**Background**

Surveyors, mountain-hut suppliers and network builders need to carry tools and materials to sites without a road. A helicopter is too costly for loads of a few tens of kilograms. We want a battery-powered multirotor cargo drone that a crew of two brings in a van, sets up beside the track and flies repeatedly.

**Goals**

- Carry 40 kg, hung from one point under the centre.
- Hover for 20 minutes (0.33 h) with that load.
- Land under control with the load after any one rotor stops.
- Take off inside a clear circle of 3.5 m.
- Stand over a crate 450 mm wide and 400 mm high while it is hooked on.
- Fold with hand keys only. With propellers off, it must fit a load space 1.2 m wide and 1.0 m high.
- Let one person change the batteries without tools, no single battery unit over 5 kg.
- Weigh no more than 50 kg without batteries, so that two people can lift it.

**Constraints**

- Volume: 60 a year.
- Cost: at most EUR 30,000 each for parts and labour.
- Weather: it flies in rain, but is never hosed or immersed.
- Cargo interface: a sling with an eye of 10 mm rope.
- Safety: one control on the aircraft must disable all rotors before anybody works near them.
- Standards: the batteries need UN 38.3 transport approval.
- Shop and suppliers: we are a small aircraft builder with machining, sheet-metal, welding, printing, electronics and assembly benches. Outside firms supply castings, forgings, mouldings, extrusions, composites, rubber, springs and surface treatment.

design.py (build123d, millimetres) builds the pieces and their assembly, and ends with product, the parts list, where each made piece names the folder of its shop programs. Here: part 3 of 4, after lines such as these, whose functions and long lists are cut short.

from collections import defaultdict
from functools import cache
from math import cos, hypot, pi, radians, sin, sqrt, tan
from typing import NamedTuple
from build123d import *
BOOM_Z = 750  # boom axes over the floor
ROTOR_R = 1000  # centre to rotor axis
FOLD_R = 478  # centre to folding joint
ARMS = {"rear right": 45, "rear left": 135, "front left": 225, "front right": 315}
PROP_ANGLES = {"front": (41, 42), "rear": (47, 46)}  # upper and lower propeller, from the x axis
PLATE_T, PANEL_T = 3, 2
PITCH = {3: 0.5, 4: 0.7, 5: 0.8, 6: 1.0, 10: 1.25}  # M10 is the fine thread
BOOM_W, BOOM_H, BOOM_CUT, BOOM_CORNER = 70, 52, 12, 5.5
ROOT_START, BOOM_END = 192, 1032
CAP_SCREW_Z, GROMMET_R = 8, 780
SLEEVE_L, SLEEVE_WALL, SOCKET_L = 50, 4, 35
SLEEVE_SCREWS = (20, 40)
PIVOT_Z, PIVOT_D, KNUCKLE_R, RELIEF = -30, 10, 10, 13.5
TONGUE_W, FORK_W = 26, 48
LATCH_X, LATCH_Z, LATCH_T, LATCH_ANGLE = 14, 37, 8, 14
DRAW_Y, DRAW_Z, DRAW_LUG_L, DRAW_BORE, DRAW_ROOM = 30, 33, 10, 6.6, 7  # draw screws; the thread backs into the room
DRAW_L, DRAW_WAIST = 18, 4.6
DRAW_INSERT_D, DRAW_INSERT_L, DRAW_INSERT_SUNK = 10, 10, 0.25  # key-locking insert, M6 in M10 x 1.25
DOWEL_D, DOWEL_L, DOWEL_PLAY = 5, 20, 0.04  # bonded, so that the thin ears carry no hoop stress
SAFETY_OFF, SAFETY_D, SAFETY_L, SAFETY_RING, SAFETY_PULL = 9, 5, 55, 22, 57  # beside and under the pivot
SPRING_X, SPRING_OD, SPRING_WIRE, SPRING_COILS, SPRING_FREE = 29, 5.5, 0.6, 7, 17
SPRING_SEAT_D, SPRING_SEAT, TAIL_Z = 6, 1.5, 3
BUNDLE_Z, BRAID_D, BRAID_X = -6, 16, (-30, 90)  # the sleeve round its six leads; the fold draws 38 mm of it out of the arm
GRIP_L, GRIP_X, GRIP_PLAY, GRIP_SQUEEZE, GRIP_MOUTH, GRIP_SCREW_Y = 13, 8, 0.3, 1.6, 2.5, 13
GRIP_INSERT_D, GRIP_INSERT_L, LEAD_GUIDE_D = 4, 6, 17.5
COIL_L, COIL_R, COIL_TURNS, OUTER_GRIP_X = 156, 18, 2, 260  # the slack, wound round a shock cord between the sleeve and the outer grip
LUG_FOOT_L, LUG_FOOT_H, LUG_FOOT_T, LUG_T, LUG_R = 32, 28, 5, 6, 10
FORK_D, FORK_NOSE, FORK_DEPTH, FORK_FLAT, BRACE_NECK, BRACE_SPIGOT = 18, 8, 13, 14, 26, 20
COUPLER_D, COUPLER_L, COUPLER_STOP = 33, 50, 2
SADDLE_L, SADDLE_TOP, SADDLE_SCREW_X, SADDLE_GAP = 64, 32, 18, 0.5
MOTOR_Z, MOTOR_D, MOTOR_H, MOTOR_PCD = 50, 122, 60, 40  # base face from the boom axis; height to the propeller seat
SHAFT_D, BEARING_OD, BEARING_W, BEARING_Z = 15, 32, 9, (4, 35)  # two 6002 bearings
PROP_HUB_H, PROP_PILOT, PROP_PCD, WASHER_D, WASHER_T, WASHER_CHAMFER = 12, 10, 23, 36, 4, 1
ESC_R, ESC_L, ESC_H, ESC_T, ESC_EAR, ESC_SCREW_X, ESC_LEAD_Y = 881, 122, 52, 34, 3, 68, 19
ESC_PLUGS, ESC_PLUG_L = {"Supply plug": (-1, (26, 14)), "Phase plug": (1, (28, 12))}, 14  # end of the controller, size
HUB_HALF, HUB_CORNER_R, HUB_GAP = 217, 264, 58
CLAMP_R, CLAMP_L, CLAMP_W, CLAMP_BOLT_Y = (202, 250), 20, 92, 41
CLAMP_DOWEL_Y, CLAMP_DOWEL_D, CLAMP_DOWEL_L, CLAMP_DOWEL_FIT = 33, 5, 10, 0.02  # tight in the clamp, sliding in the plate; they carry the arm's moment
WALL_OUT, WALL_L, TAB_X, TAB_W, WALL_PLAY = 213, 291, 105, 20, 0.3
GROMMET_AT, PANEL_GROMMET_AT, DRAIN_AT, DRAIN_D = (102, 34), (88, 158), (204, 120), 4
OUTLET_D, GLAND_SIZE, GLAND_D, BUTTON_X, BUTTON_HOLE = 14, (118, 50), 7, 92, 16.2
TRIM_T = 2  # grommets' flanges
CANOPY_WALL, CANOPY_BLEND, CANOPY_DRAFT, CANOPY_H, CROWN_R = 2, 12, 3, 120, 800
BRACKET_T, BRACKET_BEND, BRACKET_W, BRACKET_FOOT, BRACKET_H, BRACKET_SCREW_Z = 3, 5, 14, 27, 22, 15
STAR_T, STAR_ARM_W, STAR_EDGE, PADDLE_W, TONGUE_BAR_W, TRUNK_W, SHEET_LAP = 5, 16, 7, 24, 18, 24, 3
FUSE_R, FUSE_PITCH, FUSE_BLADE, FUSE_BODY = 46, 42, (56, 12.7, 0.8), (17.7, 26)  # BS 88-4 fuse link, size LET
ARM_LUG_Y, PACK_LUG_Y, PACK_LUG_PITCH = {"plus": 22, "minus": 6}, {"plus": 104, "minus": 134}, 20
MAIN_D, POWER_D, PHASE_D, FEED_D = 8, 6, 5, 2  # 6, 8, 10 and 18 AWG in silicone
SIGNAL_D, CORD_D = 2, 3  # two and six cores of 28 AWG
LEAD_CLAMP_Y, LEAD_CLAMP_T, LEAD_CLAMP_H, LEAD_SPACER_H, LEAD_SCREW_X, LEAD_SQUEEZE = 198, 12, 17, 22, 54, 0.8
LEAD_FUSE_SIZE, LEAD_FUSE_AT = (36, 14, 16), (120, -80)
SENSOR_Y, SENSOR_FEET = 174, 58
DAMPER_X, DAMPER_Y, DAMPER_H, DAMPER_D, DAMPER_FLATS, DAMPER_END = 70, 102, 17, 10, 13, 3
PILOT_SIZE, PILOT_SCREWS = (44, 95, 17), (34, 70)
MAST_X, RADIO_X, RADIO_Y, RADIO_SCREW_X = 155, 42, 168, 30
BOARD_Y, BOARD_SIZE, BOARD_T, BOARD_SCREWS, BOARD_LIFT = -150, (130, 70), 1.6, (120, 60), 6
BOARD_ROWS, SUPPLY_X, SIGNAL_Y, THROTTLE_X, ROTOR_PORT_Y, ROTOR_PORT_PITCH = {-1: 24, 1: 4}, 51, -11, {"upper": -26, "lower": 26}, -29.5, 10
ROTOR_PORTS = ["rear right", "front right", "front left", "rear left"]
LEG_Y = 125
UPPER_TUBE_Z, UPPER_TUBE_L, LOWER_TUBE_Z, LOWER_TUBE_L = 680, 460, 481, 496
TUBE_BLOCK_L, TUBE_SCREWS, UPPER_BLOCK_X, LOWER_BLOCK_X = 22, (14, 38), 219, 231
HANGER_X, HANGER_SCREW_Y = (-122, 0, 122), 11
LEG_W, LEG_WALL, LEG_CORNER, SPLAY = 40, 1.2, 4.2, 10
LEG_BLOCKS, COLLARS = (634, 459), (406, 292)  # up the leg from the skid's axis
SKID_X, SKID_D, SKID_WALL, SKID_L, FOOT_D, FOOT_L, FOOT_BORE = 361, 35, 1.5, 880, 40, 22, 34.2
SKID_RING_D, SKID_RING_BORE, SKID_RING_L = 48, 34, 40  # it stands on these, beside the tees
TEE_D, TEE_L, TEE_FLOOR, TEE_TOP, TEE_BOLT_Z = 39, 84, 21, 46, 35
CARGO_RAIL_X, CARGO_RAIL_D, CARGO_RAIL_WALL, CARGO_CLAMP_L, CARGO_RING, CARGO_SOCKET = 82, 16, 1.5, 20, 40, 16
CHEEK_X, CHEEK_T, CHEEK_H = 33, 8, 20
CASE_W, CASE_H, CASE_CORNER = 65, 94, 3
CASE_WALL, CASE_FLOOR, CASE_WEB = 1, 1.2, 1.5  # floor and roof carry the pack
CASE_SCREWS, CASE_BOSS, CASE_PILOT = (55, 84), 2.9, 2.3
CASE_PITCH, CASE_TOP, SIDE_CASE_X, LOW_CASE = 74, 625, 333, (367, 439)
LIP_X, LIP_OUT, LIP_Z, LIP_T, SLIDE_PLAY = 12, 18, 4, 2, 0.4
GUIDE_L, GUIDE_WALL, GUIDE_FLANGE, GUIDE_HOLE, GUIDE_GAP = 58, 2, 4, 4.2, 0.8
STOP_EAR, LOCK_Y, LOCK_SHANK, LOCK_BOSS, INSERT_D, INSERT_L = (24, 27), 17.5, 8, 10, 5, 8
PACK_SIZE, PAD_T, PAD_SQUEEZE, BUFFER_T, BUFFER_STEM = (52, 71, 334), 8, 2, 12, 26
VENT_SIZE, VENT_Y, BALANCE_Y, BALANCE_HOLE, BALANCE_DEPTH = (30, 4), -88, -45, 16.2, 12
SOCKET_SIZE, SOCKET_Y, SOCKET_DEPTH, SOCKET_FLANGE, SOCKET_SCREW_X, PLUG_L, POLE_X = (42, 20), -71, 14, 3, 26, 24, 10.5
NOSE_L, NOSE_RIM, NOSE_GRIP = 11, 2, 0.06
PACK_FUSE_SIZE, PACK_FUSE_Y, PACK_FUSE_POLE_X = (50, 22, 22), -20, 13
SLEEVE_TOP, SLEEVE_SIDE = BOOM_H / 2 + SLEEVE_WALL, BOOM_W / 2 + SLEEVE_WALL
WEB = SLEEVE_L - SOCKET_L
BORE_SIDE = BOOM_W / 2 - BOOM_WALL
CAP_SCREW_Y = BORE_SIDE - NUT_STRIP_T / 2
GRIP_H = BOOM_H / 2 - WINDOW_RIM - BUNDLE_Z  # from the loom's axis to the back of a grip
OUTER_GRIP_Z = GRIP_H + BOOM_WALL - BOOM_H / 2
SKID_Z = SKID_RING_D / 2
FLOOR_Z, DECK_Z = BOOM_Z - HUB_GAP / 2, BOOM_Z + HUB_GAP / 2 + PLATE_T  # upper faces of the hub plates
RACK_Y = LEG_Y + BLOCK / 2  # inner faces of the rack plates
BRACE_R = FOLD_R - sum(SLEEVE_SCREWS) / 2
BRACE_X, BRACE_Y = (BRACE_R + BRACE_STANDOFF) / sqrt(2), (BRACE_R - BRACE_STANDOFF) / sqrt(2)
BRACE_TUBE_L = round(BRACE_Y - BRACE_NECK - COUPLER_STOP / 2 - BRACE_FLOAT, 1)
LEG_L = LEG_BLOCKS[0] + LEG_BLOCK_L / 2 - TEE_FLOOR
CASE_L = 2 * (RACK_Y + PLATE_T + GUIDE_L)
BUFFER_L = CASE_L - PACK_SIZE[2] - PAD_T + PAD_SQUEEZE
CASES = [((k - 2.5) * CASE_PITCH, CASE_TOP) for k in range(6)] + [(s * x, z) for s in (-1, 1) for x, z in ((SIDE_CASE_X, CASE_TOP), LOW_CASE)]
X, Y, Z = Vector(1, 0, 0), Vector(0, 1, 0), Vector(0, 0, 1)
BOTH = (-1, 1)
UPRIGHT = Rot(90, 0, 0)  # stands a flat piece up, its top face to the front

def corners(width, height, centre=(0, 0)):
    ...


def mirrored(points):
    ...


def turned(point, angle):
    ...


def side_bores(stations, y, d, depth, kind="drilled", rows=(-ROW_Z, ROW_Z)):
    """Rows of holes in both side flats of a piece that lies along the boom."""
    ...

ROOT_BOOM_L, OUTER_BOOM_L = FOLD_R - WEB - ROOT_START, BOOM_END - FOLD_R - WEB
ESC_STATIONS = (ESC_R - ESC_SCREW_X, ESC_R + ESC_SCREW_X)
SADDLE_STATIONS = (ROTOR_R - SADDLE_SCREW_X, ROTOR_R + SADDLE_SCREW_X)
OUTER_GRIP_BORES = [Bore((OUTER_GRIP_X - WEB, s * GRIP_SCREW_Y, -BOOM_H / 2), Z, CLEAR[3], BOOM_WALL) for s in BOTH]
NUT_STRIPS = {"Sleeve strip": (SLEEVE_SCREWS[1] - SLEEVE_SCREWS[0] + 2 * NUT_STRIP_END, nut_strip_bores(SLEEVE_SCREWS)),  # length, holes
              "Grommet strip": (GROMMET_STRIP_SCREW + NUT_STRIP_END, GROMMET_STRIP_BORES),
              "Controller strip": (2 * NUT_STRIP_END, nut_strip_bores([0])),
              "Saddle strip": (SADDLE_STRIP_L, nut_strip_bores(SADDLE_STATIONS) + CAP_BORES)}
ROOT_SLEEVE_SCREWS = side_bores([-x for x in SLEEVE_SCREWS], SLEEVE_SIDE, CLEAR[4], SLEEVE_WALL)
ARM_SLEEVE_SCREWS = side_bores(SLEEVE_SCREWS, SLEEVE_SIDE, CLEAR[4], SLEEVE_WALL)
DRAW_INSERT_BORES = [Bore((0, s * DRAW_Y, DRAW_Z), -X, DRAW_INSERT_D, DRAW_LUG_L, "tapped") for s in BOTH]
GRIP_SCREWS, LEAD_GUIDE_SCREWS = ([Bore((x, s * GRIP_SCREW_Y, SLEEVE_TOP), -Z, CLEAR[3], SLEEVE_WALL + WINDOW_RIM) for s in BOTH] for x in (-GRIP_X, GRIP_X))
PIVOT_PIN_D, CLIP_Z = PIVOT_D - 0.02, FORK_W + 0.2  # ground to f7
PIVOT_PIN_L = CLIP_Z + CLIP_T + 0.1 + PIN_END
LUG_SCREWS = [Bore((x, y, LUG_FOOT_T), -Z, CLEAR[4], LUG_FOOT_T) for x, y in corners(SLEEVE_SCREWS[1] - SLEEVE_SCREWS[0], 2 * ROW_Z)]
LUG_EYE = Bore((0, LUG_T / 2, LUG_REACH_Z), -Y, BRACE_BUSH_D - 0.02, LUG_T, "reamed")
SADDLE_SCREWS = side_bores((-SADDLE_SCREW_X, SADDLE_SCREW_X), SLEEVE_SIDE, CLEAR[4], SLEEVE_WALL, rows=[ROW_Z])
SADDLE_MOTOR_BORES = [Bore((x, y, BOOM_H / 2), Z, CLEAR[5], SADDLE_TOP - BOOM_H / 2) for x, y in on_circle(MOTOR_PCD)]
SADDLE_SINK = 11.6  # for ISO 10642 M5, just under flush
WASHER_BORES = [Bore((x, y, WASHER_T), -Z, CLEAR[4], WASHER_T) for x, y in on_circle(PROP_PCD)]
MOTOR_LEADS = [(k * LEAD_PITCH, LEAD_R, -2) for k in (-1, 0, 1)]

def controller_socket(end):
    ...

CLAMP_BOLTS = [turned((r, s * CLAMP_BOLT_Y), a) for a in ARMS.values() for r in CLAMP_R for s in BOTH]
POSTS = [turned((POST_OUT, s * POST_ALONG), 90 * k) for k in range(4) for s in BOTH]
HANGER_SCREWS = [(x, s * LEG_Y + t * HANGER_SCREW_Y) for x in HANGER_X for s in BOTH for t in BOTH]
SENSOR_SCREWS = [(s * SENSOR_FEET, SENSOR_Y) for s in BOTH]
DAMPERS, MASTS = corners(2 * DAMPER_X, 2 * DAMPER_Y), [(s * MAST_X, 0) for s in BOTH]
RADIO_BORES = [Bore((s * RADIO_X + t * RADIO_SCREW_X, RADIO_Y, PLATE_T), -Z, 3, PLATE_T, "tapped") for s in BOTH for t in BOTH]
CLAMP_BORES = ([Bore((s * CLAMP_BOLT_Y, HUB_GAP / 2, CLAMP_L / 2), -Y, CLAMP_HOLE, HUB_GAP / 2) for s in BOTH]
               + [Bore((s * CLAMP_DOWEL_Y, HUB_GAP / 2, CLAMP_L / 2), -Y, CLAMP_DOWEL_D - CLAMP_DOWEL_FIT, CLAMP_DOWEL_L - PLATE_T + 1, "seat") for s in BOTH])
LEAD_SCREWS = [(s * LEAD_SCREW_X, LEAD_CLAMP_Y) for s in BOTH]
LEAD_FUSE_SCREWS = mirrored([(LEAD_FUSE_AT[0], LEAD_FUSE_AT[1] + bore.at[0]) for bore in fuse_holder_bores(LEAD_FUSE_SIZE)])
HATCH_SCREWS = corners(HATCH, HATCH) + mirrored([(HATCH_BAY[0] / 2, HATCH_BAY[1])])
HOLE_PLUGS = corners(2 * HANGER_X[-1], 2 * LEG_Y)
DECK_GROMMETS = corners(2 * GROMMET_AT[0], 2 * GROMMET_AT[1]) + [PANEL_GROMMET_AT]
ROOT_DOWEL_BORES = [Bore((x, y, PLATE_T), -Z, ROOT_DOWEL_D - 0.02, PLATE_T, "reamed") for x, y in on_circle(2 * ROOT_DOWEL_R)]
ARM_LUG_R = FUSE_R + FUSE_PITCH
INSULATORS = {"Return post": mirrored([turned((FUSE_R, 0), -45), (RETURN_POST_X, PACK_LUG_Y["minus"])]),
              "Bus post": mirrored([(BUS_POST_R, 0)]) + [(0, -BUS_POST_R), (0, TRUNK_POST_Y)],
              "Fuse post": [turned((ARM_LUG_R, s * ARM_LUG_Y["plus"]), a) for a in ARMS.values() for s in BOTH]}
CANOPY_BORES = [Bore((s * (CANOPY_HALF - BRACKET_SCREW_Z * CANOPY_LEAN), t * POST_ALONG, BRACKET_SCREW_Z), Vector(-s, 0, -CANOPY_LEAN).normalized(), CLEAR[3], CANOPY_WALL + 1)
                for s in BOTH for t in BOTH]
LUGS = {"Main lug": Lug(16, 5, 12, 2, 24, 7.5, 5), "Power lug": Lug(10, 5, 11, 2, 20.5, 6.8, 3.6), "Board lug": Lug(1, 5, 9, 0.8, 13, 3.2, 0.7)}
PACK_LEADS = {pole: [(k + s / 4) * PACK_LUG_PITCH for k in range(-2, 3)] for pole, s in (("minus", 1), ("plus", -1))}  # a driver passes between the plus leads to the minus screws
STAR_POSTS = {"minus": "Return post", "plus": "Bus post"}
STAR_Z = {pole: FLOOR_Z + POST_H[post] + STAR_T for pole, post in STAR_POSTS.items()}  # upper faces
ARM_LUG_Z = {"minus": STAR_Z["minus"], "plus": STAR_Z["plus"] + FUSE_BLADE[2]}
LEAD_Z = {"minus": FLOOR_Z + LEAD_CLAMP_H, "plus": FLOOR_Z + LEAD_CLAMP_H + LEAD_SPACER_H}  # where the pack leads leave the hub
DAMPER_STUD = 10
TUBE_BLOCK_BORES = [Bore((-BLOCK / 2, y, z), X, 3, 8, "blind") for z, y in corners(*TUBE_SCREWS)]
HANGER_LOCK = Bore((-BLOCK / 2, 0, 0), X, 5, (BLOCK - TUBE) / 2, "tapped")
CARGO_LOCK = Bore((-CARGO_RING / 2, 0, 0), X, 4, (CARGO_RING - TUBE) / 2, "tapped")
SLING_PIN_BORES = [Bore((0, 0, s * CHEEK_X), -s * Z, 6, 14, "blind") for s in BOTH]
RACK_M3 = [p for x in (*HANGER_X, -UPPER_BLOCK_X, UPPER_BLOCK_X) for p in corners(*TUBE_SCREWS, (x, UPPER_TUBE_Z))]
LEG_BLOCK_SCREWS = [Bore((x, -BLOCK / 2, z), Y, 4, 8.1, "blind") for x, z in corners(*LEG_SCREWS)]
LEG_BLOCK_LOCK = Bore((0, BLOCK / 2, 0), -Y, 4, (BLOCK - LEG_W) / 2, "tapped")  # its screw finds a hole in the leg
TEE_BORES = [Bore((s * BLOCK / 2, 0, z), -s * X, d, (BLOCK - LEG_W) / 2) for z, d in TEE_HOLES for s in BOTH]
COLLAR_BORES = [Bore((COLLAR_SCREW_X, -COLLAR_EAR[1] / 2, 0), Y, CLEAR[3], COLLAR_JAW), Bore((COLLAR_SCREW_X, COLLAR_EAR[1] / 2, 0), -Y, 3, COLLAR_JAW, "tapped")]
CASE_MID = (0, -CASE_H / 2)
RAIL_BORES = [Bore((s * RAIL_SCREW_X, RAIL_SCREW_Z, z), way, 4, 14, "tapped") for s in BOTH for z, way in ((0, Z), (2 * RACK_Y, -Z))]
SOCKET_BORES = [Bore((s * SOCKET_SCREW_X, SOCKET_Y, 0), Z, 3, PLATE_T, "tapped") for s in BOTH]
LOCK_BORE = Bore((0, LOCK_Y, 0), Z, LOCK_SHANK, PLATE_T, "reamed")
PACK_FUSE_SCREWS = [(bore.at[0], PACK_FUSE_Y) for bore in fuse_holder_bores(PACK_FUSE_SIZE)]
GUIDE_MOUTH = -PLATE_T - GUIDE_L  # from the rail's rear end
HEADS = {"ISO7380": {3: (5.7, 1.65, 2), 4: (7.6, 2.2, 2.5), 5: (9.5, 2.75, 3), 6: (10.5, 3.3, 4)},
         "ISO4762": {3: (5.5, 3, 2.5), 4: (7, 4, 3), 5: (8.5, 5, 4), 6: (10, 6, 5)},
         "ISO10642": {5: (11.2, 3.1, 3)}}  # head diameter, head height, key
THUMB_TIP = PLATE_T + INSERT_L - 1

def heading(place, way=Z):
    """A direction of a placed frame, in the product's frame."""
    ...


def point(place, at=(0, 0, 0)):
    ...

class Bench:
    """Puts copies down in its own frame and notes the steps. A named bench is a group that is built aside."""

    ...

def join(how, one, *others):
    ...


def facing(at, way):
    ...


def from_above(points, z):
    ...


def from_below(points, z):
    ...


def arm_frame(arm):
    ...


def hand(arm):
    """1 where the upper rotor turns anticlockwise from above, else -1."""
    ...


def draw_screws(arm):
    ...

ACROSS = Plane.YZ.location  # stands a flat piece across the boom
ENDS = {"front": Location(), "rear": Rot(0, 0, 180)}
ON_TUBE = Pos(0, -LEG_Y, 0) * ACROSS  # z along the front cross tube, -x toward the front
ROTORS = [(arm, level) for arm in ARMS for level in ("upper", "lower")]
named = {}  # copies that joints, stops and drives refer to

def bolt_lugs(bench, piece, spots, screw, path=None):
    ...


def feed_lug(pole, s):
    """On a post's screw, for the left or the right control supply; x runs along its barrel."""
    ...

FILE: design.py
def build_distributor(main):
    for piece, spots in INSULATORS.items():
        main.put_all(piece, from_above(spots, FLOOR_Z), Z, 10)
        main.fit("Button screw M5x8", from_below(spots, FLOOR_Z - PLATE_T))
    for pole, piece in (("minus", "Return star"), ("plus", "Bus star")):
        top = STAR_Z[pole]
        plate = main.put(piece, Pos(0, 0, top - STAR_T), Z, 20)
        bolt_lugs(main, "Board lug", [feed_lug(pole, s) for s in BOTH], "Terminal screw M5x12")
        main.fit("Button screw M5x10", from_above(INSULATORS[STAR_POSTS[pole]][2:], top))
        bolt_lugs(main, "Main lug", [Pos(x, PACK_LUG_Y[pole], top) * Rot(0, 0, 90) for x in PACK_LEADS[pole]], "Terminal screw M5x10")
        if pole == "minus":
            join("glue", main.put("Bus sheet", Pos(0, 0, top), Z, 20), plate)
    fuses = [Rot(0, 0, a) * Pos(FUSE_R + FUSE_PITCH / 2, s * ARM_LUG_Y["plus"], STAR_Z["plus"]) for a in ARMS.values() for s in BOTH]
    main.put_all("Branch fuse", fuses, Z, 10)
    main.fit("Terminal screw M5x8", [fuse * Pos(-FUSE_PITCH / 2, 0, FUSE_BLADE[2]) for fuse in fuses])

def build_hub_floor(main):
    named["floor"] = plate = main.put("Bottom plate", Pos(0, 0, FLOOR_Z - PLATE_T))
    join("press", plate, *main.put_all("Root dowel", from_above([bore.at[:2] for bore in ROOT_DOWEL_BORES], FLOOR_Z - PLATE_T), Z, 10))
    named["hangers"] = {end: main.put_all("Hanger", [turn * Pos(x, 0, UPPER_TUBE_Z) * ON_TUBE for x in HANGER_X], -Z, 20) for end, turn in ENDS.items()}
    main.fit("Button screw M4x12", from_above(HANGER_SCREWS, FLOOR_Z))
    main.put_all("Post", from_above(POSTS, FLOOR_Z), Z, 20)
    main.put("Current sensor", Pos(0, SENSOR_Y, FLOOR_Z), Z, 20)
    main.fit("Button screw M4x12", from_below(POSTS + SENSOR_SCREWS, FLOOR_Z - PLATE_T))
    build_distributor(main)
    bars, top = main.at(Pos(0, LEAD_CLAMP_Y + LEAD_CLAMP_T / 2, 0)), LEAD_Z["plus"] + LEAD_CLAMP_H
    bars.put("Lead clamp", Pos(0, 0, FLOOR_Z) * UPRIGHT, Z, 10)
    bars.put("Lead spacer", Pos(0, 0, LEAD_Z["minus"]) * UPRIGHT, Z, 10)
    bars.put("Lead clamp", Pos(0, 0, top) * UPRIGHT * Rot(0, 0, 180), Z, 10)
    main.fit("Cap screw M4x65", from_above(LEAD_SCREWS, top))
    main.fit("Lock nut M4", from_below(LEAD_SCREWS, FLOOR_Z - PLATE_T), 10)


def bond_strips(bench, boom, piece, first_screw, end):
    """A nut strip on each side of the bore, put in from the boom's end at this radius; its screws draw it to the wall."""
    length, bores = NUT_STRIPS[piece]
    start = first_screw - bores[0].at[2]
    way, travel = (X, end - start) if end > start else (-X, length)
    join("glue", boom, *bench.put_all(piece, [Plane((start, s * BORE_SIDE, 0), x_dir=s * Z, z_dir=X).location for s in BOTH], way, travel + 5))


def build_grip(name, frame, body):
    grip = Bench(name, frame, body)
    jaw = grip.put("Grip jaw")
    join("press", jaw, *grip.fit("Grip insert", from_above([(0, s * GRIP_SCREW_Y) for s in BOTH], 0), GRIP_INSERT_L + 1))
    grip.put("Grip saddle", Location(), Z, 10)
    return grip


def build_root(arm):
    root = Bench(f"{arm} root", arm_frame(arm))
    boom = root.put("Root boom", Pos(ROOT_START, 0, 0))
    bond_strips(root, boom, "Sleeve strip", FOLD_R - SLEEVE_SCREWS[1], FOLD_R - WEB)
    joint = root.at(Pos(FOLD_R, 0, 0))
    hinge = joint.put("Root hinge", Location(), X, SLEEVE_L)
    join("glue", boom, hinge)
    joint.fit("Thread insert", [bore.seat(-DRAW_INSERT_SUNK) for bore in DRAW_INSERT_BORES], DRAW_LUG_L + 1)
    flank = -hand(arm)  # the side toward the brace
    lug = Plane((BRACE_R - FOLD_R, flank * SLEEVE_SIDE, 0), x_dir=X, z_dir=flank * Y).location
    eye = joint.put("Brace lug", lug, flank * Y, 10)
    join("press", eye, *joint.fit("Brace bush", [lug * LUG_EYE.seat(-LUG_T / 2)], LUG_T + 2))
    joint.fit("Button screw M4x16", [lug * bore.seat() for bore in LUG_SCREWS])
    joint.fit("Button screw M4x10", [bore.seat() for bore in ROOT_SLEEVE_SCREWS if bore.at[1] * flank < 0])
    join("glue", joint.put("Latch dowel", facing((-LATCH_X, -DOWEL_L / 2, LATCH_Z), Y), Y, DOWEL_L + 2), hinge)
    named[arm] = {"root boom": boom, "root hinge": hinge}
    return root


def build_deck():
    deck = Bench("deck", Pos(0, 0, DECK_Z))
    named["deck"] = plate = deck.put("Top plate", Pos(0, 0, -PLATE_T))
    join("snap", plate, *deck.put_all("Deck grommet", from_above(DECK_GROMMETS, 0), Z, 10))
    join("glue", plate, deck.put("Deck seal", Location(), Z, 10))
    deck.put_all("Tray damper", from_above(DAMPERS, 0), Z, DAMPER_STUD + 2)
    deck.fit("Lock nut M4", from_below(DAMPERS, -PLATE_T), 10)
    deck.put_all("Lead fuse", [Pos(x, y, 0) * Rot(0, 0, 90) for x, y in mirrored([LEAD_FUSE_AT])], Z, 10)
    deck.fit("Button screw M3x8", from_below(LEAD_FUSE_SCREWS, -PLATE_T))
    deck.put_all("Post", from_above(MASTS, 0), Z, 10)
    deck.fit("Button screw M4x12", from_below(MASTS, -PLATE_T))
    return deck


def close_hub(main):
    clamps = {arm: [arm_frame(arm) * Pos(r, 0, 0) for r in CLAMP_R] for arm in ARMS}
    half, halves = Pos(-CLAMP_L / 2, 0, 0) * ACROSS, {}
    for arm in ARMS:
        below, above = ([at * Rot(a, 0, 0) * half for at in clamps[arm]] for a in (180, 0))
        lower = main.put_all("Boom clamp", below, Z, 20)
        main.take(build_root(arm), Z, 60)
        upper = main.put_all("Boom clamp", above, Z, 40)
        join("glue", named[arm]["root boom"], *lower, *upper)  # cures under the bolts; a root boom is changed together with its clamps
        halves.update(zip(lower + upper, below + above))
    wall = Pos(0, PANEL_T - WALL_OUT, BOOM_Z) * UPRIGHT
    walls = main.put_all("Hub wall", [Rot(0, 0, a) * wall for a in (-90, 0, 90)], Z, 70)
    panel = Bench("rear panel", Pos(0, WALL_OUT, BOOM_Z) * UPRIGHT)
    rear = panel.put("Rear wall")
    join("glue", panel.put("Outlet gland", Pos(0, 0, -PANEL_T), -Z, 10), rear)
    panel.put("Arming button", facing((BUTTON_X, 0, 0), -Z), -Z, 40)
    panel.put("Panel nut", Pos(BUTTON_X, 0, PANEL_T), Z, 40)
    main.take(panel, Z, 70)
    main.take(build_deck(), Z, 20)
    for plate in ("floor", "deck"):
        join("glue", named[plate], *walls, rear)
    for clamp, place in halves.items():  # driven in through the plates while the glue is wet
        seats = [place * bore.seat(PLATE_T - CLAMP_DOWEL_L) for bore in CLAMP_BORES if bore.kind == "seat"]
        join("press", clamp, *main.fit("Clamp dowel", seats, CLAMP_DOWEL_L + 1))
    main.fit("Cap screw M5x75", from_above(CLAMP_BOLTS, DECK_Z))
    main.fit("Lock nut M5", from_below(CLAMP_BOLTS, FLOOR_Z - PLATE_T), 12)
    flanks = [(x, y) for x, y in POSTS if abs(x) > abs(y)]
    main.put_all("Canopy bracket", [Pos(x, y, DECK_Z) * Rot(0, 0, 0 if x > 0 else 180) for x, y in flanks], Z, 10)
    main.fit("Button screw M4x12", from_above(flanks, DECK_Z + BRACKET_T) + from_above([p for p in POSTS if p not in flanks], DECK_Z))


def build_leg(name, frame, outward):
    """outward: -1 or 1, the way along the frame's y in which the leg meets its rack plate."""
    leg = Bench(name, frame)
    tube = leg.put("Leg", Pos(0, 0, TEE_FLOOR) * Rot(0, 0, 90 + 90 * outward))
    tee = leg.put("Skid tee", Location(), -Z, 30)
    leg.fit("Cap screw M4x55", [TEE_BORES[1].seat()])
    leg.fit("Lock nut M4", [TEE_BORES[0].seat()], 10)  # only run up snug: the bolt is a cross pin behind the bond
    for station in COLLARS[::-1]:
        join("clamp", leg.put("Leg collar", Pos(0, 0, station), Z, LEG_L + 40 - station), tube)
        leg.fit("Cap screw M3x14", [Pos(0, 0, station) * COLLAR_BORES[0].seat()])
    blocks = [Pos(0, 0, station) * (Rot(0, 180, 0) if outward < 0 else Rot(180, 0, 0)) for station in LEG_BLOCKS[::-1]]
    join("glue", tube, tee, *[leg.put("Leg block", block, Z, LEG_L + 40 - block.position.Z) for block in blocks])
    leg.fit("Button screw M4x6", [block * LEG_BLOCK_LOCK.seat() for block in blocks])
    return leg, tee, [[frame * block * bore.seat(PLATE_T) for bore in LEG_BLOCK_SCREWS] for block in blocks]


def rail_frame(x, z):
    return Pos(x, RACK_Y, z) * UPRIGHT


def screw_rails(bench, cases):
    """The two rear screws of each rail hold its guide too."""
    front = RAIL_BORES[1::2]
    bench.fit("Button screw M4x12", [rail_frame(*case) * bore.seat(PLATE_T) for case in cases for bore in front])
    for case in cases:
        rail = bench.at(rail_frame(*case))
        named[case] = rail.put("Cassette guide", Location(), -Z, 10)
        join("press", named[case], *rail.fit("Guide insert", from_below([(0, LOCK_Y)], GUIDE_MOUTH), INSERT_L + 1))
        rail.fit("Button screw M4x16", [bore.seat(PLATE_T + GUIDE_FLANGE) for bore in RAIL_BORES if bore not in front])


def build_undercarriage():
    gear = Bench("undercarriage")
    low = gear.at(Pos(0, 0, LOWER_TUBE_Z))
    named["sling pin"] = low.put("Sling pin", ACROSS)
    cheeks = [low.put("Cargo cheek", Rot(0, 0, a) * Pos(CHEEK_X, 0, 0) * ACROSS, X.rotate(Axis.Z, a), 10) for a in (0, 180)]
    low.fit("Button screw M6x20", [ACROSS * bore.seat(CHEEK_T) for bore in SLING_PIN_BORES])
    tubes = {end: low.put("Lower tube", turn * Pos(-LOWER_TUBE_L / 2, 0, 0) * ON_TUBE, X, LOWER_TUBE_L) for end, turn in ENDS.items()}
    for cheek in cheeks:
        join("glue", cheek, *tubes.values())
    for s in BOTH:
        side = Bench(f"cargo rail {s:+}", Pos(s * CARGO_RAIL_X, 0, LOWER_TUBE_Z))
        rail = side.put("Cargo rail", UPRIGHT)
        for end, turn in ENDS.items():
            join("glue", side.put("Cargo clamp", turn * ON_TUBE, Vector(heading(turn, -Y)), 20), rail, tubes[end])
        gear.take(side, s * X, LOWER_TUBE_L / 2)
        low.fit("Button screw M4x6", [Pos(s * CARGO_RAIL_X, 0, 0) * turn * ON_TUBE * CARGO_LOCK.seat() for turn in ENDS.values()])
    tees, upper_seats = defaultdict(list), []
    for end, turn in ENDS.items():
        for s in BOTH:
            way, out = Vector(heading(turn, s * X)), Vector(heading(turn, -Y))
            block = turn * Pos(s * LOWER_BLOCK_X, 0, 0) * ON_TUBE
            join("glue", low.put("Tube block", block, way, 40), tubes[end])
            plate = Pos(s * LOWER_BLOCK_X, -RACK_Y, 0) * (UPRIGHT if s > 0 else Pos(0, -PLATE_T, 0) * Rot(0, 0, 180) * UPRIGHT)
            low.put("Gusset", turn * plate, out, 10)
            low.fit("Button screw M3x10", [block * bore.seat(PLATE_T) for bore in TUBE_BLOCK_BORES])
            frame = turn * Pos(s * SKID_X, -LEG_Y, SKID_Z) * Rot(0, 0, 90 - 90 * s) * Rot(0, -SPLAY, 0)
            leg, tee, (lower, upper) = build_leg(f"{end} leg {s:+}", frame, -s)
            gear.take(leg, -out, 60)
            gear.fit("Button screw M4x10", lower)
            tees[round(way.X)].append(tee)
            upper_seats += upper
    for s in BOTH:
        gear.put("Cassette rail", rail_frame(s * LOW_CASE[0], LOW_CASE[1]), s * X, 80)
        skid = gear.put("Skid", Pos(s * SKID_X, 0, SKID_Z) * UPRIGHT, -Y, SKID_L)
        join("glue", skid, *tees[s])
        join("press", skid, *gear.fit("Skid ring", [facing((s * SKID_X, t * (LEG_Y + (TEE_L + SKID_RING_L) / 2), SKID_Z), t * Y) for t in BOTH], SKID_L / 2 - LEG_Y))
        join("press", skid, *gear.fit("Skid foot", [facing((s * SKID_X, t * SKID_L / 2, SKID_Z), t * Y) for t in BOTH], FOOT_L))
    screw_rails(gear, [case for case in CASES if case[1] != CASE_TOP])
    return gear, upper_seats


def build_rack(main):
    for end, turn in ENDS.items():
        rack = main.at(turn * Pos(0, 0, UPPER_TUBE_Z))
        tube = rack.put("Upper tube", Pos(-UPPER_TUBE_L / 2, 0, 0) * ON_TUBE, X, UPPER_TUBE_L)
        join("glue", tube, *named["hangers"][end], *[rack.put("Tube block", Pos(s * UPPER_BLOCK_X, 0, 0) * ON_TUBE, s * X, 30) for s in BOTH])
        rack.put("Rack plate", Pos(0, -RACK_Y, 0) * UPRIGHT, -Y, 100)
        rack.fit("Button screw M3x10", [facing((x, -RACK_Y - PLATE_T, z - UPPER_TUBE_Z), -Y) for x, z in RACK_M3])
        rack.fit("Black screw M5x12", [Pos(x, 0, 0) * ON_TUBE * HANGER_LOCK.seat(PLATE_T) for x in HANGER_X])
    row = [case for case in CASES if case[1] == CASE_TOP]
    main.put_all("Cassette rail", [rail_frame(*case) for case in row], -Z, 40)
    screw_rails(main, row)
    gear, seats = build_undercarriage()
    main.take(gear, -Z, 60)
    main.fit("Button screw M4x10", seats)


def pod_frame(arm, level):
    """On the rotor's axis at the boom's, with z toward the motor and +y toward its leads."""
    side = -hand(arm) if level == "upper" else hand(arm)
    return arm_frame(arm) * Pos(ROTOR_R, 0, 0) * Rot(0 if level == "upper" else 180, 0, 0) * Rot(0, 0, 90 - 90 * side)


def rotor_frame(arm, level):
    """On the rotor's axis at the boom's, with z up and x along the propeller."""
    end, side = arm.split()
    angle = PROP_ANGLES[end][level == "lower"] * (1 if end == "rear" else -1) * (1 if side == "left" else -1)
    return Pos(*turned((ROTOR_R, 0), ARMS[arm]), BOOM_Z) * Rot(0, 0, angle)


def build_drive(arm, level):
    rotor = f"{arm} {level} rotor"
    drive = Bench(f"{arm} {level} drive", body=f"{arm} arm")
    pod = pod_frame(arm, level)
    fixed, moving = pod * Pos(0, 0, MOTOR_Z), rotor_frame(arm, level) * Rot(0 if level == "upper" else 180, 0, 0) * Pos(0, 0, MOTOR_Z)
    bearings = [Pos(0, 0, z + BEARING_W / 2) for z in BEARING_Z]
    still = [drive.copy(piece, fixed) for piece in ("Motor stator", "Motor base", "Motor winding")] + [drive.copy("Bearing outer ring", fixed * at) for at in bearings]
    turning = [drive.copy(piece, moving, rotor) for piece in ("Motor magnet ring", "Motor bell")] + [drive.copy("Bearing inner ring", moving * at, rotor) for at in bearings]
    drive.step(still + turning)
    mount = drive.at(pod)
    mount.put("Motor spacer", Pos(0, 0, SADDLE_TOP), -Z, 10)
    mount.put("Motor saddle", Location(), -Z, 10)
    mount.fit("Countersunk screw M5x35", [bore.seat((HEADS["ISO10642"][5][0] - SADDLE_SINK) / 2) for bore in SADDLE_MOTOR_BORES])
    named[rotor] = [still[0], turning[0]]
    return drive


def build_arm(main, arm):
    outer = Bench(f"{arm} arm", arm_frame(arm), f"{arm} arm")
    joint = outer.at(Pos(FOLD_R, 0, 0))
    boom = joint.put("Outer boom", Pos(WEB, 0, 0))
    bond_strips(outer, boom, "Sleeve strip", FOLD_R + SLEEVE_SCREWS[0], FOLD_R + WEB)
    for piece, station in zip(("Grommet strip", "Controller strip"), ESC_STATIONS):
        bond_strips(outer, boom, piece, station, BOOM_END)
    bond_strips(outer, boom, "Saddle strip", SADDLE_STATIONS[0], BOOM_END)
    # The loom is drawn in from the tip with its grip on it, and its leads' ends are fished out at the grommets.
    joint.take(build_grip(f"{arm} outer grip", joint.frame * Pos(OUTER_GRIP_X, 0, OUTER_GRIP_Z) * Rot(180, 0, 0), outer.body), X, OUTER_BOOM_L)
    joint.fit("Cap screw M3x35", [Pos(WEB, 0, 0) * bore.seat() for bore in OUTER_GRIP_BORES])
    hinge = joint.put("Arm hinge", Location(), -X, SLEEVE_L)
    join("glue", boom, hinge)
    joint.fit("Button screw M4x10", [bore.seat() for bore in ARM_SLEEVE_SCREWS])
    guide = Bench(f"{arm} guide", joint.frame * Pos(GRIP_X, 0, BUNDLE_Z), outer.body)
    join("press", guide.put("Lead guide"), *guide.fit("Grip insert", from_above([(0, s * GRIP_SCREW_Y) for s in BOTH], GRIP_H), GRIP_INSERT_L + 1))
    joint.take(guide, -X, 30)
    joint.fit("Cap screw M3x16", [bore.seat() for bore in LEAD_GUIDE_SCREWS])
    join("press", hinge, *joint.fit("Pivot bush", [facing((0, s * TONGUE_W / 2, PIVOT_Z), s * Y) for s in BOTH], 12))
    join("snap", boom, *outer.fit("Boom grommet", [facing((GROMMET_R, s * BOOM_W / 2, 0), s * Y) for s in BOTH], 8))
    sides = [Plane((ESC_R, s * BOOM_W / 2, 0), x_dir=X, z_dir=s * Y).location for s in BOTH]
    controllers = outer.fit("Speed controller", sides, 10)
    outer.fit("Button screw M4x10", [bore.seat(ESC_EAR) for bore in side_bores(ESC_STATIONS, BOOM_W / 2, 4, 0)])
    outer.put("Boom cap", Pos(BOOM_END, 0, 0) * ACROSS, X, 10)
    outer.fit("Button screw M3x8", [facing((BOOM_END + PANEL_T, y, z), X) for y, z in corners(2 * CAP_SCREW_Y, 2 * CAP_SCREW_Z)])
    for level, way in (("upper", Z), ("lower", -Z)):
        outer.take(build_drive(arm, level), way, 40)
        outer.fit("Button screw M4x10", [outer.frame.inverse() * pod_frame(arm, level) * bore.seat() for bore in SADDLE_SCREWS])
    for plug, (end, _) in ESC_PLUGS.items():
        for side, controller in zip(sides, controllers):
            join("press", controller, *outer.fit(plug, [side * controller_socket(end).location], NOSE_L + 1))
    fold = main.at(arm_frame(arm) * Pos(FOLD_R, 0, 0))
    fold.take(build_grip(f"{arm} root grip", fold.frame * Pos(-GRIP_X, 0, BUNDLE_Z), fold.body), X, 30)  # on the loom, which goes down the root boom lugs first
    fold.fit("Cap screw M3x45", [bore.seat() for bore in GRIP_SCREWS])
    fold.take(outer, X, 40)
    flank = hand(arm)  # the side away from the brace
    pin = fold.put("Pivot pin", facing((0, flank * FORK_W / 2, PIVOT_Z), -flank * Y), flank * Y, PIVOT_PIN_L + 20)
    join("snap", fold.put("Circlip", facing((0, flank * (FORK_W / 2 - CLIP_Z), PIVOT_Z), -flank * Y), -flank * Y, 25), pin)
    moving = fold.at(Location(), outer.body)
    spring = moving.put("Latch spring", Pos(SPRING_X, 0, SLEEVE_TOP - SPRING_SEAT), Z, 20)
    latch = fold.at(Location(), f"{arm} latch").put("Latch", Pos(LATCH_X, LATCH_T / 2, LATCH_Z) * UPRIGHT, Z, 25)
    join("glue", moving.put("Latch dowel", facing((LATCH_X, -DOWEL_L / 2, LATCH_Z), Y), Y, DOWEL_L + 2), hinge)
    for s, screw in zip(BOTH, draw_screws(arm)):
        named[screw], = fold.at(Location(), screw).fit("Draw screw", [facing((DRAW_LUG_L, s * DRAW_Y, DRAW_Z), X)], DRAW_L + 1)
    stowed = Plane((-SAFETY_OFF, -flank * FORK_W / 2, PIVOT_Z - SAFETY_OFF), x_dir=X, z_dir=-flank * Y).location
    fold.at(Location(), f"{arm} safety pin").fit("Safety pin", [stowed], SAFETY_PULL)
    named[arm].update({"arm hinge": hinge, "latch": latch, "spring": spring})
    turn = Rot(0, 0, ARMS[arm])
    path = [[0, 0, 19], point(turn, (-17, 0, 0)), [0, 0, HUB_GAP]]  # through the hatch, over the fuses
    for pole, top in ARM_LUG_Z.items():
        bolt_lugs(main, "Power lug", [turn * Pos(ARM_LUG_R, s * ARM_LUG_Y[pole], top) for s in BOTH], "Terminal screw M5x10", path)


def build_brace(main, s):
    """Bolted on while its glue is wet, so that it cures to the length and twist that its lugs ask."""
    brace = Bench(f"brace {s:+}", Pos(s * BRACE_X, 0, BOOM_Z))
    coupler = brace.put("Brace coupler", UPRIGHT)
    for t in BOTH:
        tube = brace.put("Brace tube", Pos(0, t * (BRACE_Y - BRACE_NECK - BRACE_TUBE_L / 2), 0) * UPRIGHT, t * Y, COUPLER_L)
        join("glue", tube, coupler, brace.put("Brace end", Pos(0, t * BRACE_Y, 0) * Rot(90 * t, 0, 0), t * Y, BRACE_SPIGOT + 5))
    main.take(brace, s * X, 25)
    eyes = [(s * BRACE_X, t * BRACE_Y) for t in BOTH]
    main.fit("Button screw M6x25", from_above(eyes, BOOM_Z + FORK_FLAT / 2))
    main.fit("Lock nut M6", from_below(eyes, BOOM_Z - FORK_FLAT / 2), 15)


def fit_avionics(main):
    deck = main.at(Pos(0, 0, DECK_Z))
    deck.put("Hatch cover", Location(), Z, 40)
    deck.fit("Button screw M3x6", from_above(HATCH_SCREWS, PANEL_T))
    join("snap", named["deck"], *deck.put_all("Hole plug", from_above(HOLE_PLUGS, 0), Z, 15))
    tray = Bench("tray", Pos(0, 0, DECK_Z + DAMPER_H))
    tray.put("Avionics tray")
    tray.put("Autopilot", Pos(0, 0, PANEL_T), Z, 10)
    tray.fit("Button screw M3x6", from_below(corners(*PILOT_SCREWS), 0))
    main.take(tray, Z, 20)
    deck.fit("Lock nut M4", from_above(DAMPERS, DAMPER_H + PANEL_T), 10)
    deck.put_all("Satellite receiver", from_above(MASTS, HUB_GAP), Z, 12)
    deck.put_all("Radio", [Pos(s * RADIO_X, RADIO_Y, 0) * Rot(0, 0, 180) for s in BOTH], Z, 10)
    deck.fit("Button screw M3x6", from_above([bore.at[:2] for bore in RADIO_BORES], 2))
    deck.put_all("Board spacer", from_above(corners(*BOARD_SCREWS, (0, BOARD_Y)), BOARD_LIFT / 2), Z, 10)
    deck.put("Control board", Pos(0, BOARD_Y, BOARD_LIFT) * Rot(0, 0, 180), Z, 10)
    deck.fit("Button screw M3x12", from_above(corners(*BOARD_SCREWS, (0, BOARD_Y)), BOARD_LIFT + BOARD_T))
    deck.put("Canopy", Location(), Z, CANOPY_H)
    deck.fit("Button screw M3x6", [bore.seat() for bore in CANOPY_BORES])


def fit_propeller(main, arm, level):
    up = level == "upper"
    rotor = main.at(rotor_frame(arm, level), f"{arm} {level} rotor")
    seat = MOTOR_Z + MOTOR_H
    rotor.put("Propeller CCW" if (hand(arm) > 0) == up else "Propeller CW", Pos(0, 0, seat if up else -seat - PROP_HUB_H), Z if up else -Z, 20)
    outside = rotor.at(Rot(0 if up else 180, 0, 0) * Pos(0, 0, seat + PROP_HUB_H))
    outside.put("Propeller washer", Location(), Z, 10)
    outside.fit("Cap screw M4x25", [bore.seat() for bore in WASHER_BORES])

def build_pack(name, frame):
    """The pack is wired to its rear cover on the bench; z runs inward from the cover's outer face."""
    back = Bench(name, frame)
    cover, panel = back.put("Rear cover"), Pos(0, SOCKET_Y, 0) * Rot(0, 180, 0)
    join("press", cover, *back.fit("Thumb screw", [LOCK_BORE.seat()], THUMB_TIP + 1))
    socket = back.put("Pack socket", panel, -Z, SOCKET_DEPTH + 2)
    back.fit("Button screw M3x6", [bore.seat(SOCKET_FLANGE) for bore in SOCKET_BORES])
    back.put("Balance socket", facing((0, BALANCE_Y, PLATE_T), -Z), Z, BALANCE_DEPTH + 2)
    back.fit("Panel nut", from_below([(0, BALANCE_Y)], 0), BALANCE_DEPTH)
    back.put("Flight fuse", Pos(0, PACK_FUSE_Y, PLATE_T), Z, 10)
    back.fit("Button screw M3x8", from_below(PACK_FUSE_SCREWS, 0))
    inside, beside = back.at(Pos(*CASE_MID, PLATE_T)), CASE_W / 2 - CASE_WALL - SLIDE_PLAY - BUFFER_T
    buffers = inside.fit("Pack buffer", [Plane((s * beside, 0, 0), x_dir=s * Y, z_dir=s * X).location for s in BOTH], BUFFER_T + 2)
    middle = inside.at(Pos(0, 0, BUFFER_L + PACK_SIZE[2] / 2))
    pack = middle.put("Flight pack", Location(), Z, 10)
    strips = [name for piece, out, along, size in (("Side pad", X, Y, PACK_SIZE[0]), ("Pack filler", Y, X, PACK_SIZE[1]))
              for name in middle.fit(piece, [Plane(s * out * size / 2, x_dir=along, z_dir=s * out).location for s in BOTH], 10)]
    join("glue", cover, *buffers)
    join("glue", pack, *buffers, *strips)
    return back, cover, (socket, frame * panel * Pos(0, 0, SOCKET_FLANGE))


def fit_cassette(main, number, x, z):
    """Gives its socket, and the place of the plug."""
    cassette, end = Bench(f"cassette {number}", Pos(x, 0, z) * UPRIGHT), CASE_L / 2
    cassette.put("Cassette case", Pos(0, 0, -end))
    back, cover, socket = build_pack(f"pack {number}", cassette.frame * Pos(0, 0, -end - PLATE_T))
    cassette.take(back, -Z, CASE_L)
    join("glue", cassette.put("End pad", Pos(*CASE_MID, end - PAD_T), Z, PAD_T + 5), cassette.put("Front cover", Pos(0, 0, end), Z, 10))
    screws = corners(*CASE_SCREWS, CASE_MID)
    cassette.fit("Cover screw", from_above(screws, end + PANEL_T) + from_below(screws, -end - PLATE_T), 14)
    main.take(cassette, Y, CASE_L + GUIDE_L)
    join("snap", cover, named[x, z])
    return socket


def build():
    main = Bench()
    build_hub_floor(main)
    close_hub(main)
    build_rack(main)
    for arm in ARMS:
        build_arm(main, arm)
    for s in BOTH:
        build_brace(main, s)
    fit_avionics(main)
    sockets = [fit_cassette(main, number, *case) for number, case in enumerate(CASES, 1)]
    for arm, level in ROTORS:
        fit_propeller(main, arm, level)
    for socket, mouth in sockets:
        join("press", main.put("Pack plug", mouth, Y, 14), socket)  # sprung contacts hold it, and a hand pulls it out


# ================================================================ Cables
RED, BLACK = "red rubber", "black rubber"
POLES_OF_BUS = (("plus", 1, RED), ("minus", -1, BLACK))
LANE = POWER_D / 2 + 0.2  # an arm's four power leads lie two by two
HUB_LANE, HUB_LANE_R = 21, (300, 160)  # they part on both sides of the hangers' screws
COIL_STEPS = 4 * COIL_TURNS


def way(body, frame, *stations):
    return [[body, point(frame, at), heading(frame, Vector(toward).normalized())] for at, toward in stations]


def fixed_way(*stations):
    return way("frame", Location(), *stations)


def cable(d, finish, *ways):
    return {"d": d, "finish": finish, "through": [station for part in ways for station in part]}


def rotor_port(arm, level):
    return THROTTLE_X[level] + (ROTOR_PORTS.index(arm) - 1.5) * ROTOR_PORT_PITCH, ROTOR_PORT_Y


def board_port(x, y):
    """The board lies turned round, its rotor ports toward the hatch."""
    return (-x, BOARD_Y - y, DECK_Z + BOARD_LIFT + BOARD_T), -Z


def through_deck(x, y):
    return (x, y, DECK_Z - PLATE_T / 2), Z


def coil(y, z):
    """75 mm of slack in the lead that lies at y, z in the loom: from the outer grip to the sleeve it swells, winds and closes again."""
    def at(t):
        axis = Vector(FOLD_R + BRAID_X[1] + COIL_L * (1 - t), 0, OUTER_GRIP_Z + (BUNDLE_Z - OUTER_GRIP_Z) * t)
        swell = 1 + (COIL_R - LANE * sqrt(2)) * sin(pi * t) ** 2 / hypot(y, z)
        return axis + Vector(0, y, z).rotate(Axis.X, 180 * COIL_TURNS * (t + sin(pi * t / 2) ** 2)) * swell

    return [(at(t), at(t + 0.001) - at(t - 0.001) if 0 < t < 1 else -X) for t in (k / COIL_STEPS for k in range(COIL_STEPS + 1))]


def arm_cables(arm):
    frame, body, h = arm_frame(arm), f"{arm} arm", hand(arm)
    inner, outer, lead_y = ESC_R - ESC_L / 2 - ESC_PLUG_L, ESC_R + ESC_L / 2 + ESC_PLUG_L, BOOM_W / 2 + ESC_LEAD_Y
    for x, y, z in MOTOR_LEADS:
        end = (ROTOR_R - x, -h * y)
        yield cable(PHASE_D, BLACK, way(body, frame, ((outer, -h * lead_y, x), X), ((*end, MOTOR_Z + z), Z)))
        yield cable(PHASE_D, BLACK, way(body, frame, ((outer, h * lead_y, x), X), ((ROTOR_R, h * 58, 0.8 * x - 10), (1, 0, -0.2)),
                                        ((ROTOR_R + 60, 0, 0.7 * x - 18), -h * Y), ((ROTOR_R + 36, -h * 47, 0.7 * x - 19), (-1, -0.6 * h, -0.1)), ((*end, -MOTOR_Z - z), -Z)))

    def loom(start, end, y=0, z=0):
        """Through the guide and the root grip."""
        return (way(body, frame, *[((FOLD_R + x, y, BUNDLE_Z + z), -X) for x in start + [GRIP_X - GRIP_L / 2]])
                + way("frame", frame, *[((FOLD_R + x, y, BUNDLE_Z + z), -X) for x in (GRIP_L / 2 - GRIP_X, end)]))

    def to_hub(s, shift, y, z):
        """From the controller's plug through the grommet and the outer grip, round the coil and through the joint."""
        return way(body, frame, ((inner, s * lead_y, 2 * z), -X), ((GROMMET_R + shift, s * (BORE_SIDE - TRIM_T), z), -s * Y),
                   ((grip + GRIP_L / 2, y, OUTER_GRIP_Z + z), -X), *coil(y, z)) + loom([], BRAID_X[0], y, z)

    grip = FOLD_R + OUTER_GRIP_X
    yield cable(BRAID_D, "black fabric", loom([BRAID_X[1]], BRAID_X[0]))
    yield cable(BRAID_D, "black fabric", way(body, frame, *[((grip + s * GRIP_L / 2, 0, OUTER_GRIP_Z), X) for s in BOTH]))
    yield cable(CORD_D, "black fabric", way(body, frame, ((grip, 0, OUTER_GRIP_Z), -X), ((FOLD_R + BRAID_X[1], 0, BUNDLE_Z), -X)))  # shock cord, stretched by a third
    lug, (right, rear) = LUGS["Power lug"], (1 if v > 0 else -1 for v in turned((1, 0), ARMS[arm]))
    for s, level in ((-h, "upper"), (h, "lower")):
        for pole, side, finish in POLES_OF_BUS:
            end = (ARM_LUG_R + lug.reach, s * ARM_LUG_Y[pole], ARM_LUG_Z[pole] + lug.barrel / 2 - BOOM_Z)
            yield cable(POWER_D, finish, to_hub(s, 0, s * LANE, side * LANE), way("frame", frame, *[((r, s * HUB_LANE, end[2]), -X) for r in HUB_LANE_R], (end, -X)))
        (x, y), (port, _, _) = (right * GROMMET_AT[0] + 1.2 * s, rear * GROMMET_AT[1] + 1.2), board_port(*rotor_port(arm, level))[0]
        high = DECK_Z + 33 + 2.2 * ROTORS.index((arm, level))
        over = [((x - 12 * right, 0, high), -Y)] * (rear > 0) + [((x - 14 * right, -70, high), (-0.5 * right, -1, 0)), ((port + 12 * right, -108, high), (-right, -0.7, 0))]
        yield cable(SIGNAL_D, BLACK, to_hub(s, -5, s * (BRAID_D / 2 - SIGNAL_D), 0),
                    way("frame", frame, ((FOLD_R - 110, s * 10, 12), -X), *[((r, 1.5 * s - h * HUB_LANE, 14), -X) for r in HUB_LANE_R]),
                    fixed_way(through_deck(x, y), *over, board_port(*rotor_port(arm, level))))


def cassette_cables(x, z):
    """Plus runs from the pack through the fuse and round a loop to the socket, minus straight to the socket."""
    cover = CASE_L / 2
    pack, fuse, socket, top, low = cover - BUFFER_L, cover - PACK_FUSE_SIZE[2], cover + PLATE_T - SOCKET_DEPTH, z + PACK_FUSE_Y, z + SOCKET_Y
    yield cable(MAIN_D, RED, fixed_way(((x + PACK_FUSE_POLE_X, pack, top - MAIN_D), Y), ((x + PACK_FUSE_POLE_X, fuse, top), Y)))
    yield cable(MAIN_D, RED, fixed_way(((x - PACK_FUSE_POLE_X, fuse, top), -Y), ((x - PACK_FUSE_POLE_X, fuse - (top - low) / 2, (top + low) / 2), -Z), ((x - POLE_X, socket, low), Y)))
    yield cable(MAIN_D, BLACK, fixed_way(((x + POLE_X, pack, low + MAIN_D), Y), ((x + POLE_X, socket, low), Y)))
    yield cable(PHASE_D, BLACK, fixed_way(((x, pack, z + BALANCE_Y - MAIN_D), Y), ((x, cover - BALANCE_DEPTH, z + BALANCE_Y), Y)))


def pack_cables():
    plug_y, lug = CASE_L / 2 + PLATE_T + SOCKET_FLANGE + PLUG_L, LUGS["Main lug"]
    strings = [CASES[6:8], CASES[0:2], CASES[2:4], CASES[4:6], CASES[8:10]]
    for k, pair in enumerate(strings):
        for (pole, side, finish), case in zip(POLES_OF_BUS, pair):
            yield from cassette_cables(*case)
            lug_x, level, x, z = PACK_LEADS[pole][k], LEAD_Z[pole], case[0] - side * POLE_X, case[1] + SOCKET_Y
            bow = ((0.7 * x + 0.3 * lug_x, 286 + 9 * side, (level + z) / 2 + 10), (x - lug_x, 0, 1.5 * (z - level)))
            yield cable(MAIN_D, finish, fixed_way(((lug_x, PACK_LUG_Y[pole] + lug.reach, STAR_Z[pole] + lug.barrel / 2), Y), ((lug_x, SENSOR_Y + 5 - 13 * side, level), Y),
                                                  ((lug_x, WALL_OUT + 6, level), Y), bow, ((x, plug_y, z), -Y)))
        (x0, z0), (x1, z1) = [(x, z + SOCKET_Y) for x, z in pair]
        yield cable(MAIN_D, BLACK, fixed_way(((x0 + POLE_X, plug_y, z0), Y), (((x0 + x1) / 2, plug_y + 30, (z0 + z1) / 2), (x1 - x0, 0, z1 - z0)), ((x1 - POLE_X, plug_y, z1), -Y)))


def control_cables():
    pilot = DECK_Z + DAMPER_H + PANEL_T
    flank, top, end = pilot + PILOT_SIZE[2] / 2, pilot + PILOT_SIZE[2], PILOT_SIZE[1] / 2
    lug, (fuse_x, fuse_y), fuse_end, fuse_z = LUGS["Board lug"], LEAD_FUSE_AT, LEAD_FUSE_SIZE[0] / 2, DECK_Z + LEAD_FUSE_SIZE[2] / 2
    for s, level in zip(BOTH, reversed(THROTTLE_X)):
        rise, run = {}, {}
        over = {"plus": [((s * 80, -10, FLOOR_Z + 42), (s, -0.7, 0.3))],
                "minus": [((s * 52, -52, FLOOR_Z + 37), Z), ((s * 66, -36, FLOOR_Z + 52), (s, 1, 0)), ((s * 88, -30, FLOOR_Z + 48), (s, -0.2, -0.1))]}
        for pole, side, _ in POLES_OF_BUS:
            rise[pole] = (way("frame", feed_lug(pole, s), ((lug.reach, 0, lug.barrel / 2), X))
                          + fixed_way(*over[pole], through_deck(s * (GROMMET_AT[0] + 1.2 * side), -GROMMET_AT[1] - 1.2)))
            run[pole] = fixed_way(((s * 76, BOARD_Y + 4 + 3 * side * s, DECK_Z + 38 + 2 * side), (-s, -0.7, 0)), board_port(-s * SUPPLY_X, BOARD_ROWS[-s] - 1.5 * side * s))
        yield cable(FEED_D, RED, rise["plus"], fixed_way(((s * (fuse_x - 6), -GROMMET_AT[1] - 10, fuse_z + 3), (s, -1, 0)), ((s * fuse_x, fuse_y + fuse_end, fuse_z), -Y)))
        yield cable(FEED_D, RED, fixed_way(((s * fuse_x, fuse_y - fuse_end, fuse_z), -Y)), run["plus"])
        yield cable(FEED_D, BLACK, rise["minus"], fixed_way(((s * (fuse_x - 12), fuse_y + fuse_end, DECK_Z + 20), -Y)), run["minus"])
        yield cable(CORD_D, RED, fixed_way(((s * 10, -35, top), Z), ((s * 28, -110, DECK_Z + 64), -Y), board_port(-s * SUPPLY_X, BOARD_ROWS[s])))
        yield cable(CORD_D, BLACK, fixed_way(((s * 10, -end, flank), -Y), ((s * 20, -112, DECK_Z + 54), -Y), board_port(THROTTLE_X[level], SIGNAL_Y)))
        yield cable(CORD_D, BLACK, fixed_way(((s * (MAST_X - 30), 0, DECK_Z + HUB_GAP + 5), -s * X), ((s * 10, 35, top), -Z)))
        yield cable(CORD_D, BLACK, fixed_way(((s * 22, RADIO_Y - 15, DECK_Z + 9), -Y), ((s * 16, 104, flank), -Y), ((s * 10, end, flank), -Y)))
    x, y = PANEL_GROMMET_AT
    yield cable(CORD_D, BLACK, fixed_way(((BUTTON_X, WALL_OUT - 33, BOOM_Z), -Y), through_deck(x + 1.6, y), ((x + 2, 110, DECK_Z + 58), -Y), ((50, -90, DECK_Z + 72), (-0.7, -1, 0)),
                                         board_port(0, SIGNAL_Y)))
    yield cable(CORD_D, BLACK, fixed_way(((SENSOR_FEET + 6, SENSOR_Y, FLOOR_Z + 38), X), through_deck(x - 1.6, y), ((x - 4, 120, DECK_Z + 56), -Y), ((60, 45, DECK_Z + 50), (-0.5, -1, -0.4)),
                                         ((PILOT_SIZE[0] / 2, 22, flank), -X)))


# ================================================================ The product
ALUMINIUM, STRONG, PROFILE, LAMINATE = "aluminium 6061-T6", "aluminium 7075-T6", "aluminium 6063-T6", "phenolic laminate"
CARBON, ANODISED, SLATE = "#363634 paint", "#1f1f21 anodised aluminium", "#41444a plastic"
CARBON_WEAVE, CARBON_DENSITY = "#363634 plastic", 1.55  # g/cm3
MOTOR = "brushless outrunner motor 122 x 60, stator 109 x 25, 85 KV, 52 V 5800 W"
RATED_NM, PEAK_NM, TOP_RPM, PAYLOAD_KG, ARM_THRUST_N = 8.7, 13, 3500, 40, 490  # loaded hover takes 7.1 N m; the controller limits the peak
MADE = [(ALUMINIUM, CARBON, "Leg"), (PROFILE, CARBON, "Root boom, Outer boom, Upper tube, Lower tube, Cargo rail"),
        (PROFILE, ANODISED, "Cassette rail"),
        (ALUMINIUM, CARBON, "Bottom plate, Top plate, Rack plate, Gusset"),
        (STRONG, ANODISED, "Root hinge, Arm hinge, Latch"),
        (ALUMINIUM, ANODISED, "Boom clamp, Post, Hanger, Tube block, Leg block, Leg collar, Skid tee, Cargo clamp, Cargo cheek, Rear cover, "
                              "Motor saddle, Motor spacer, Brace lug, Brace end, Brace coupler"),
        (ALUMINIUM, "aluminium", "Propeller washer, Sleeve strip, Grommet strip, Controller strip, Saddle strip"), ("aluminium 5052-H32", "aluminium", "Canopy bracket"),
        ("stainless steel 420", "stainless steel", "Pivot pin"), ("stainless steel 303", "stainless steel", "Sling pin"),
        ("stainless steel 304", "stainless steel", "Latch spring, Avionics tray"), ("PA12", "black plastic", "Cassette guide, Grip saddle, Grip jaw, Lead guide"),
        ("rubber EPDM", "#2c2c2c rubber", "Skid ring, Outlet gland"),
        (LAMINATE, "#1c1c1d plastic", "Hub wall, Rear wall, Boom cap, Hatch cover, Bus sheet"), (LAMINATE, SLATE, "Front cover"),
        ("ASA", "#242424 plastic", "Canopy"), ("PC-ABS V0", "#303032 plastic", "Cassette case"), ("foam", "dark grey foam", "End pad, Pack buffer, Pack filler, Side pad"),
        ("copper", "tin", "Bus star, Return star"), ("acetal (POM)", "white plastic", "Lead clamp, Lead spacer"), ("FR4", "green plastic", "Control board")]
STANDARDS = {"Button screw": "ISO7380", "Cap screw": "ISO4762", "Black screw": "ISO4762", "Countersunk screw": "ISO10642", "Lock nut": "ISO10511"}


def female(bores):
    return [{"male": False, "d": b.d, "pitch": PITCH[b.d], "from": list(b.at), "to": list(Vector(b.at) + b.into * b.depth)} for b in bores if b.kind in ("tapped", "blind")]


def thread(d, pitch, start, end, male=True):
    return [{"male": male, "d": d, "pitch": pitch, "from": [0, 0, start], "to": [0, 0, end]}]


def bought(name, material, finish, grams, **more):
    return {"bought": name, "material": material, "finish": finish, "grams": grams, **more}


def carbon_tube(d, wall, length):
    grams = CARBON_DENSITY * pi * (d - wall) * wall * length / 1000
    return bought(f"roll-wrapped carbon fibre tube {d:g} x {d - 2 * wall:g}, cut to {length:g}", "carbon fibre", CARBON_WEAVE, round(grams))
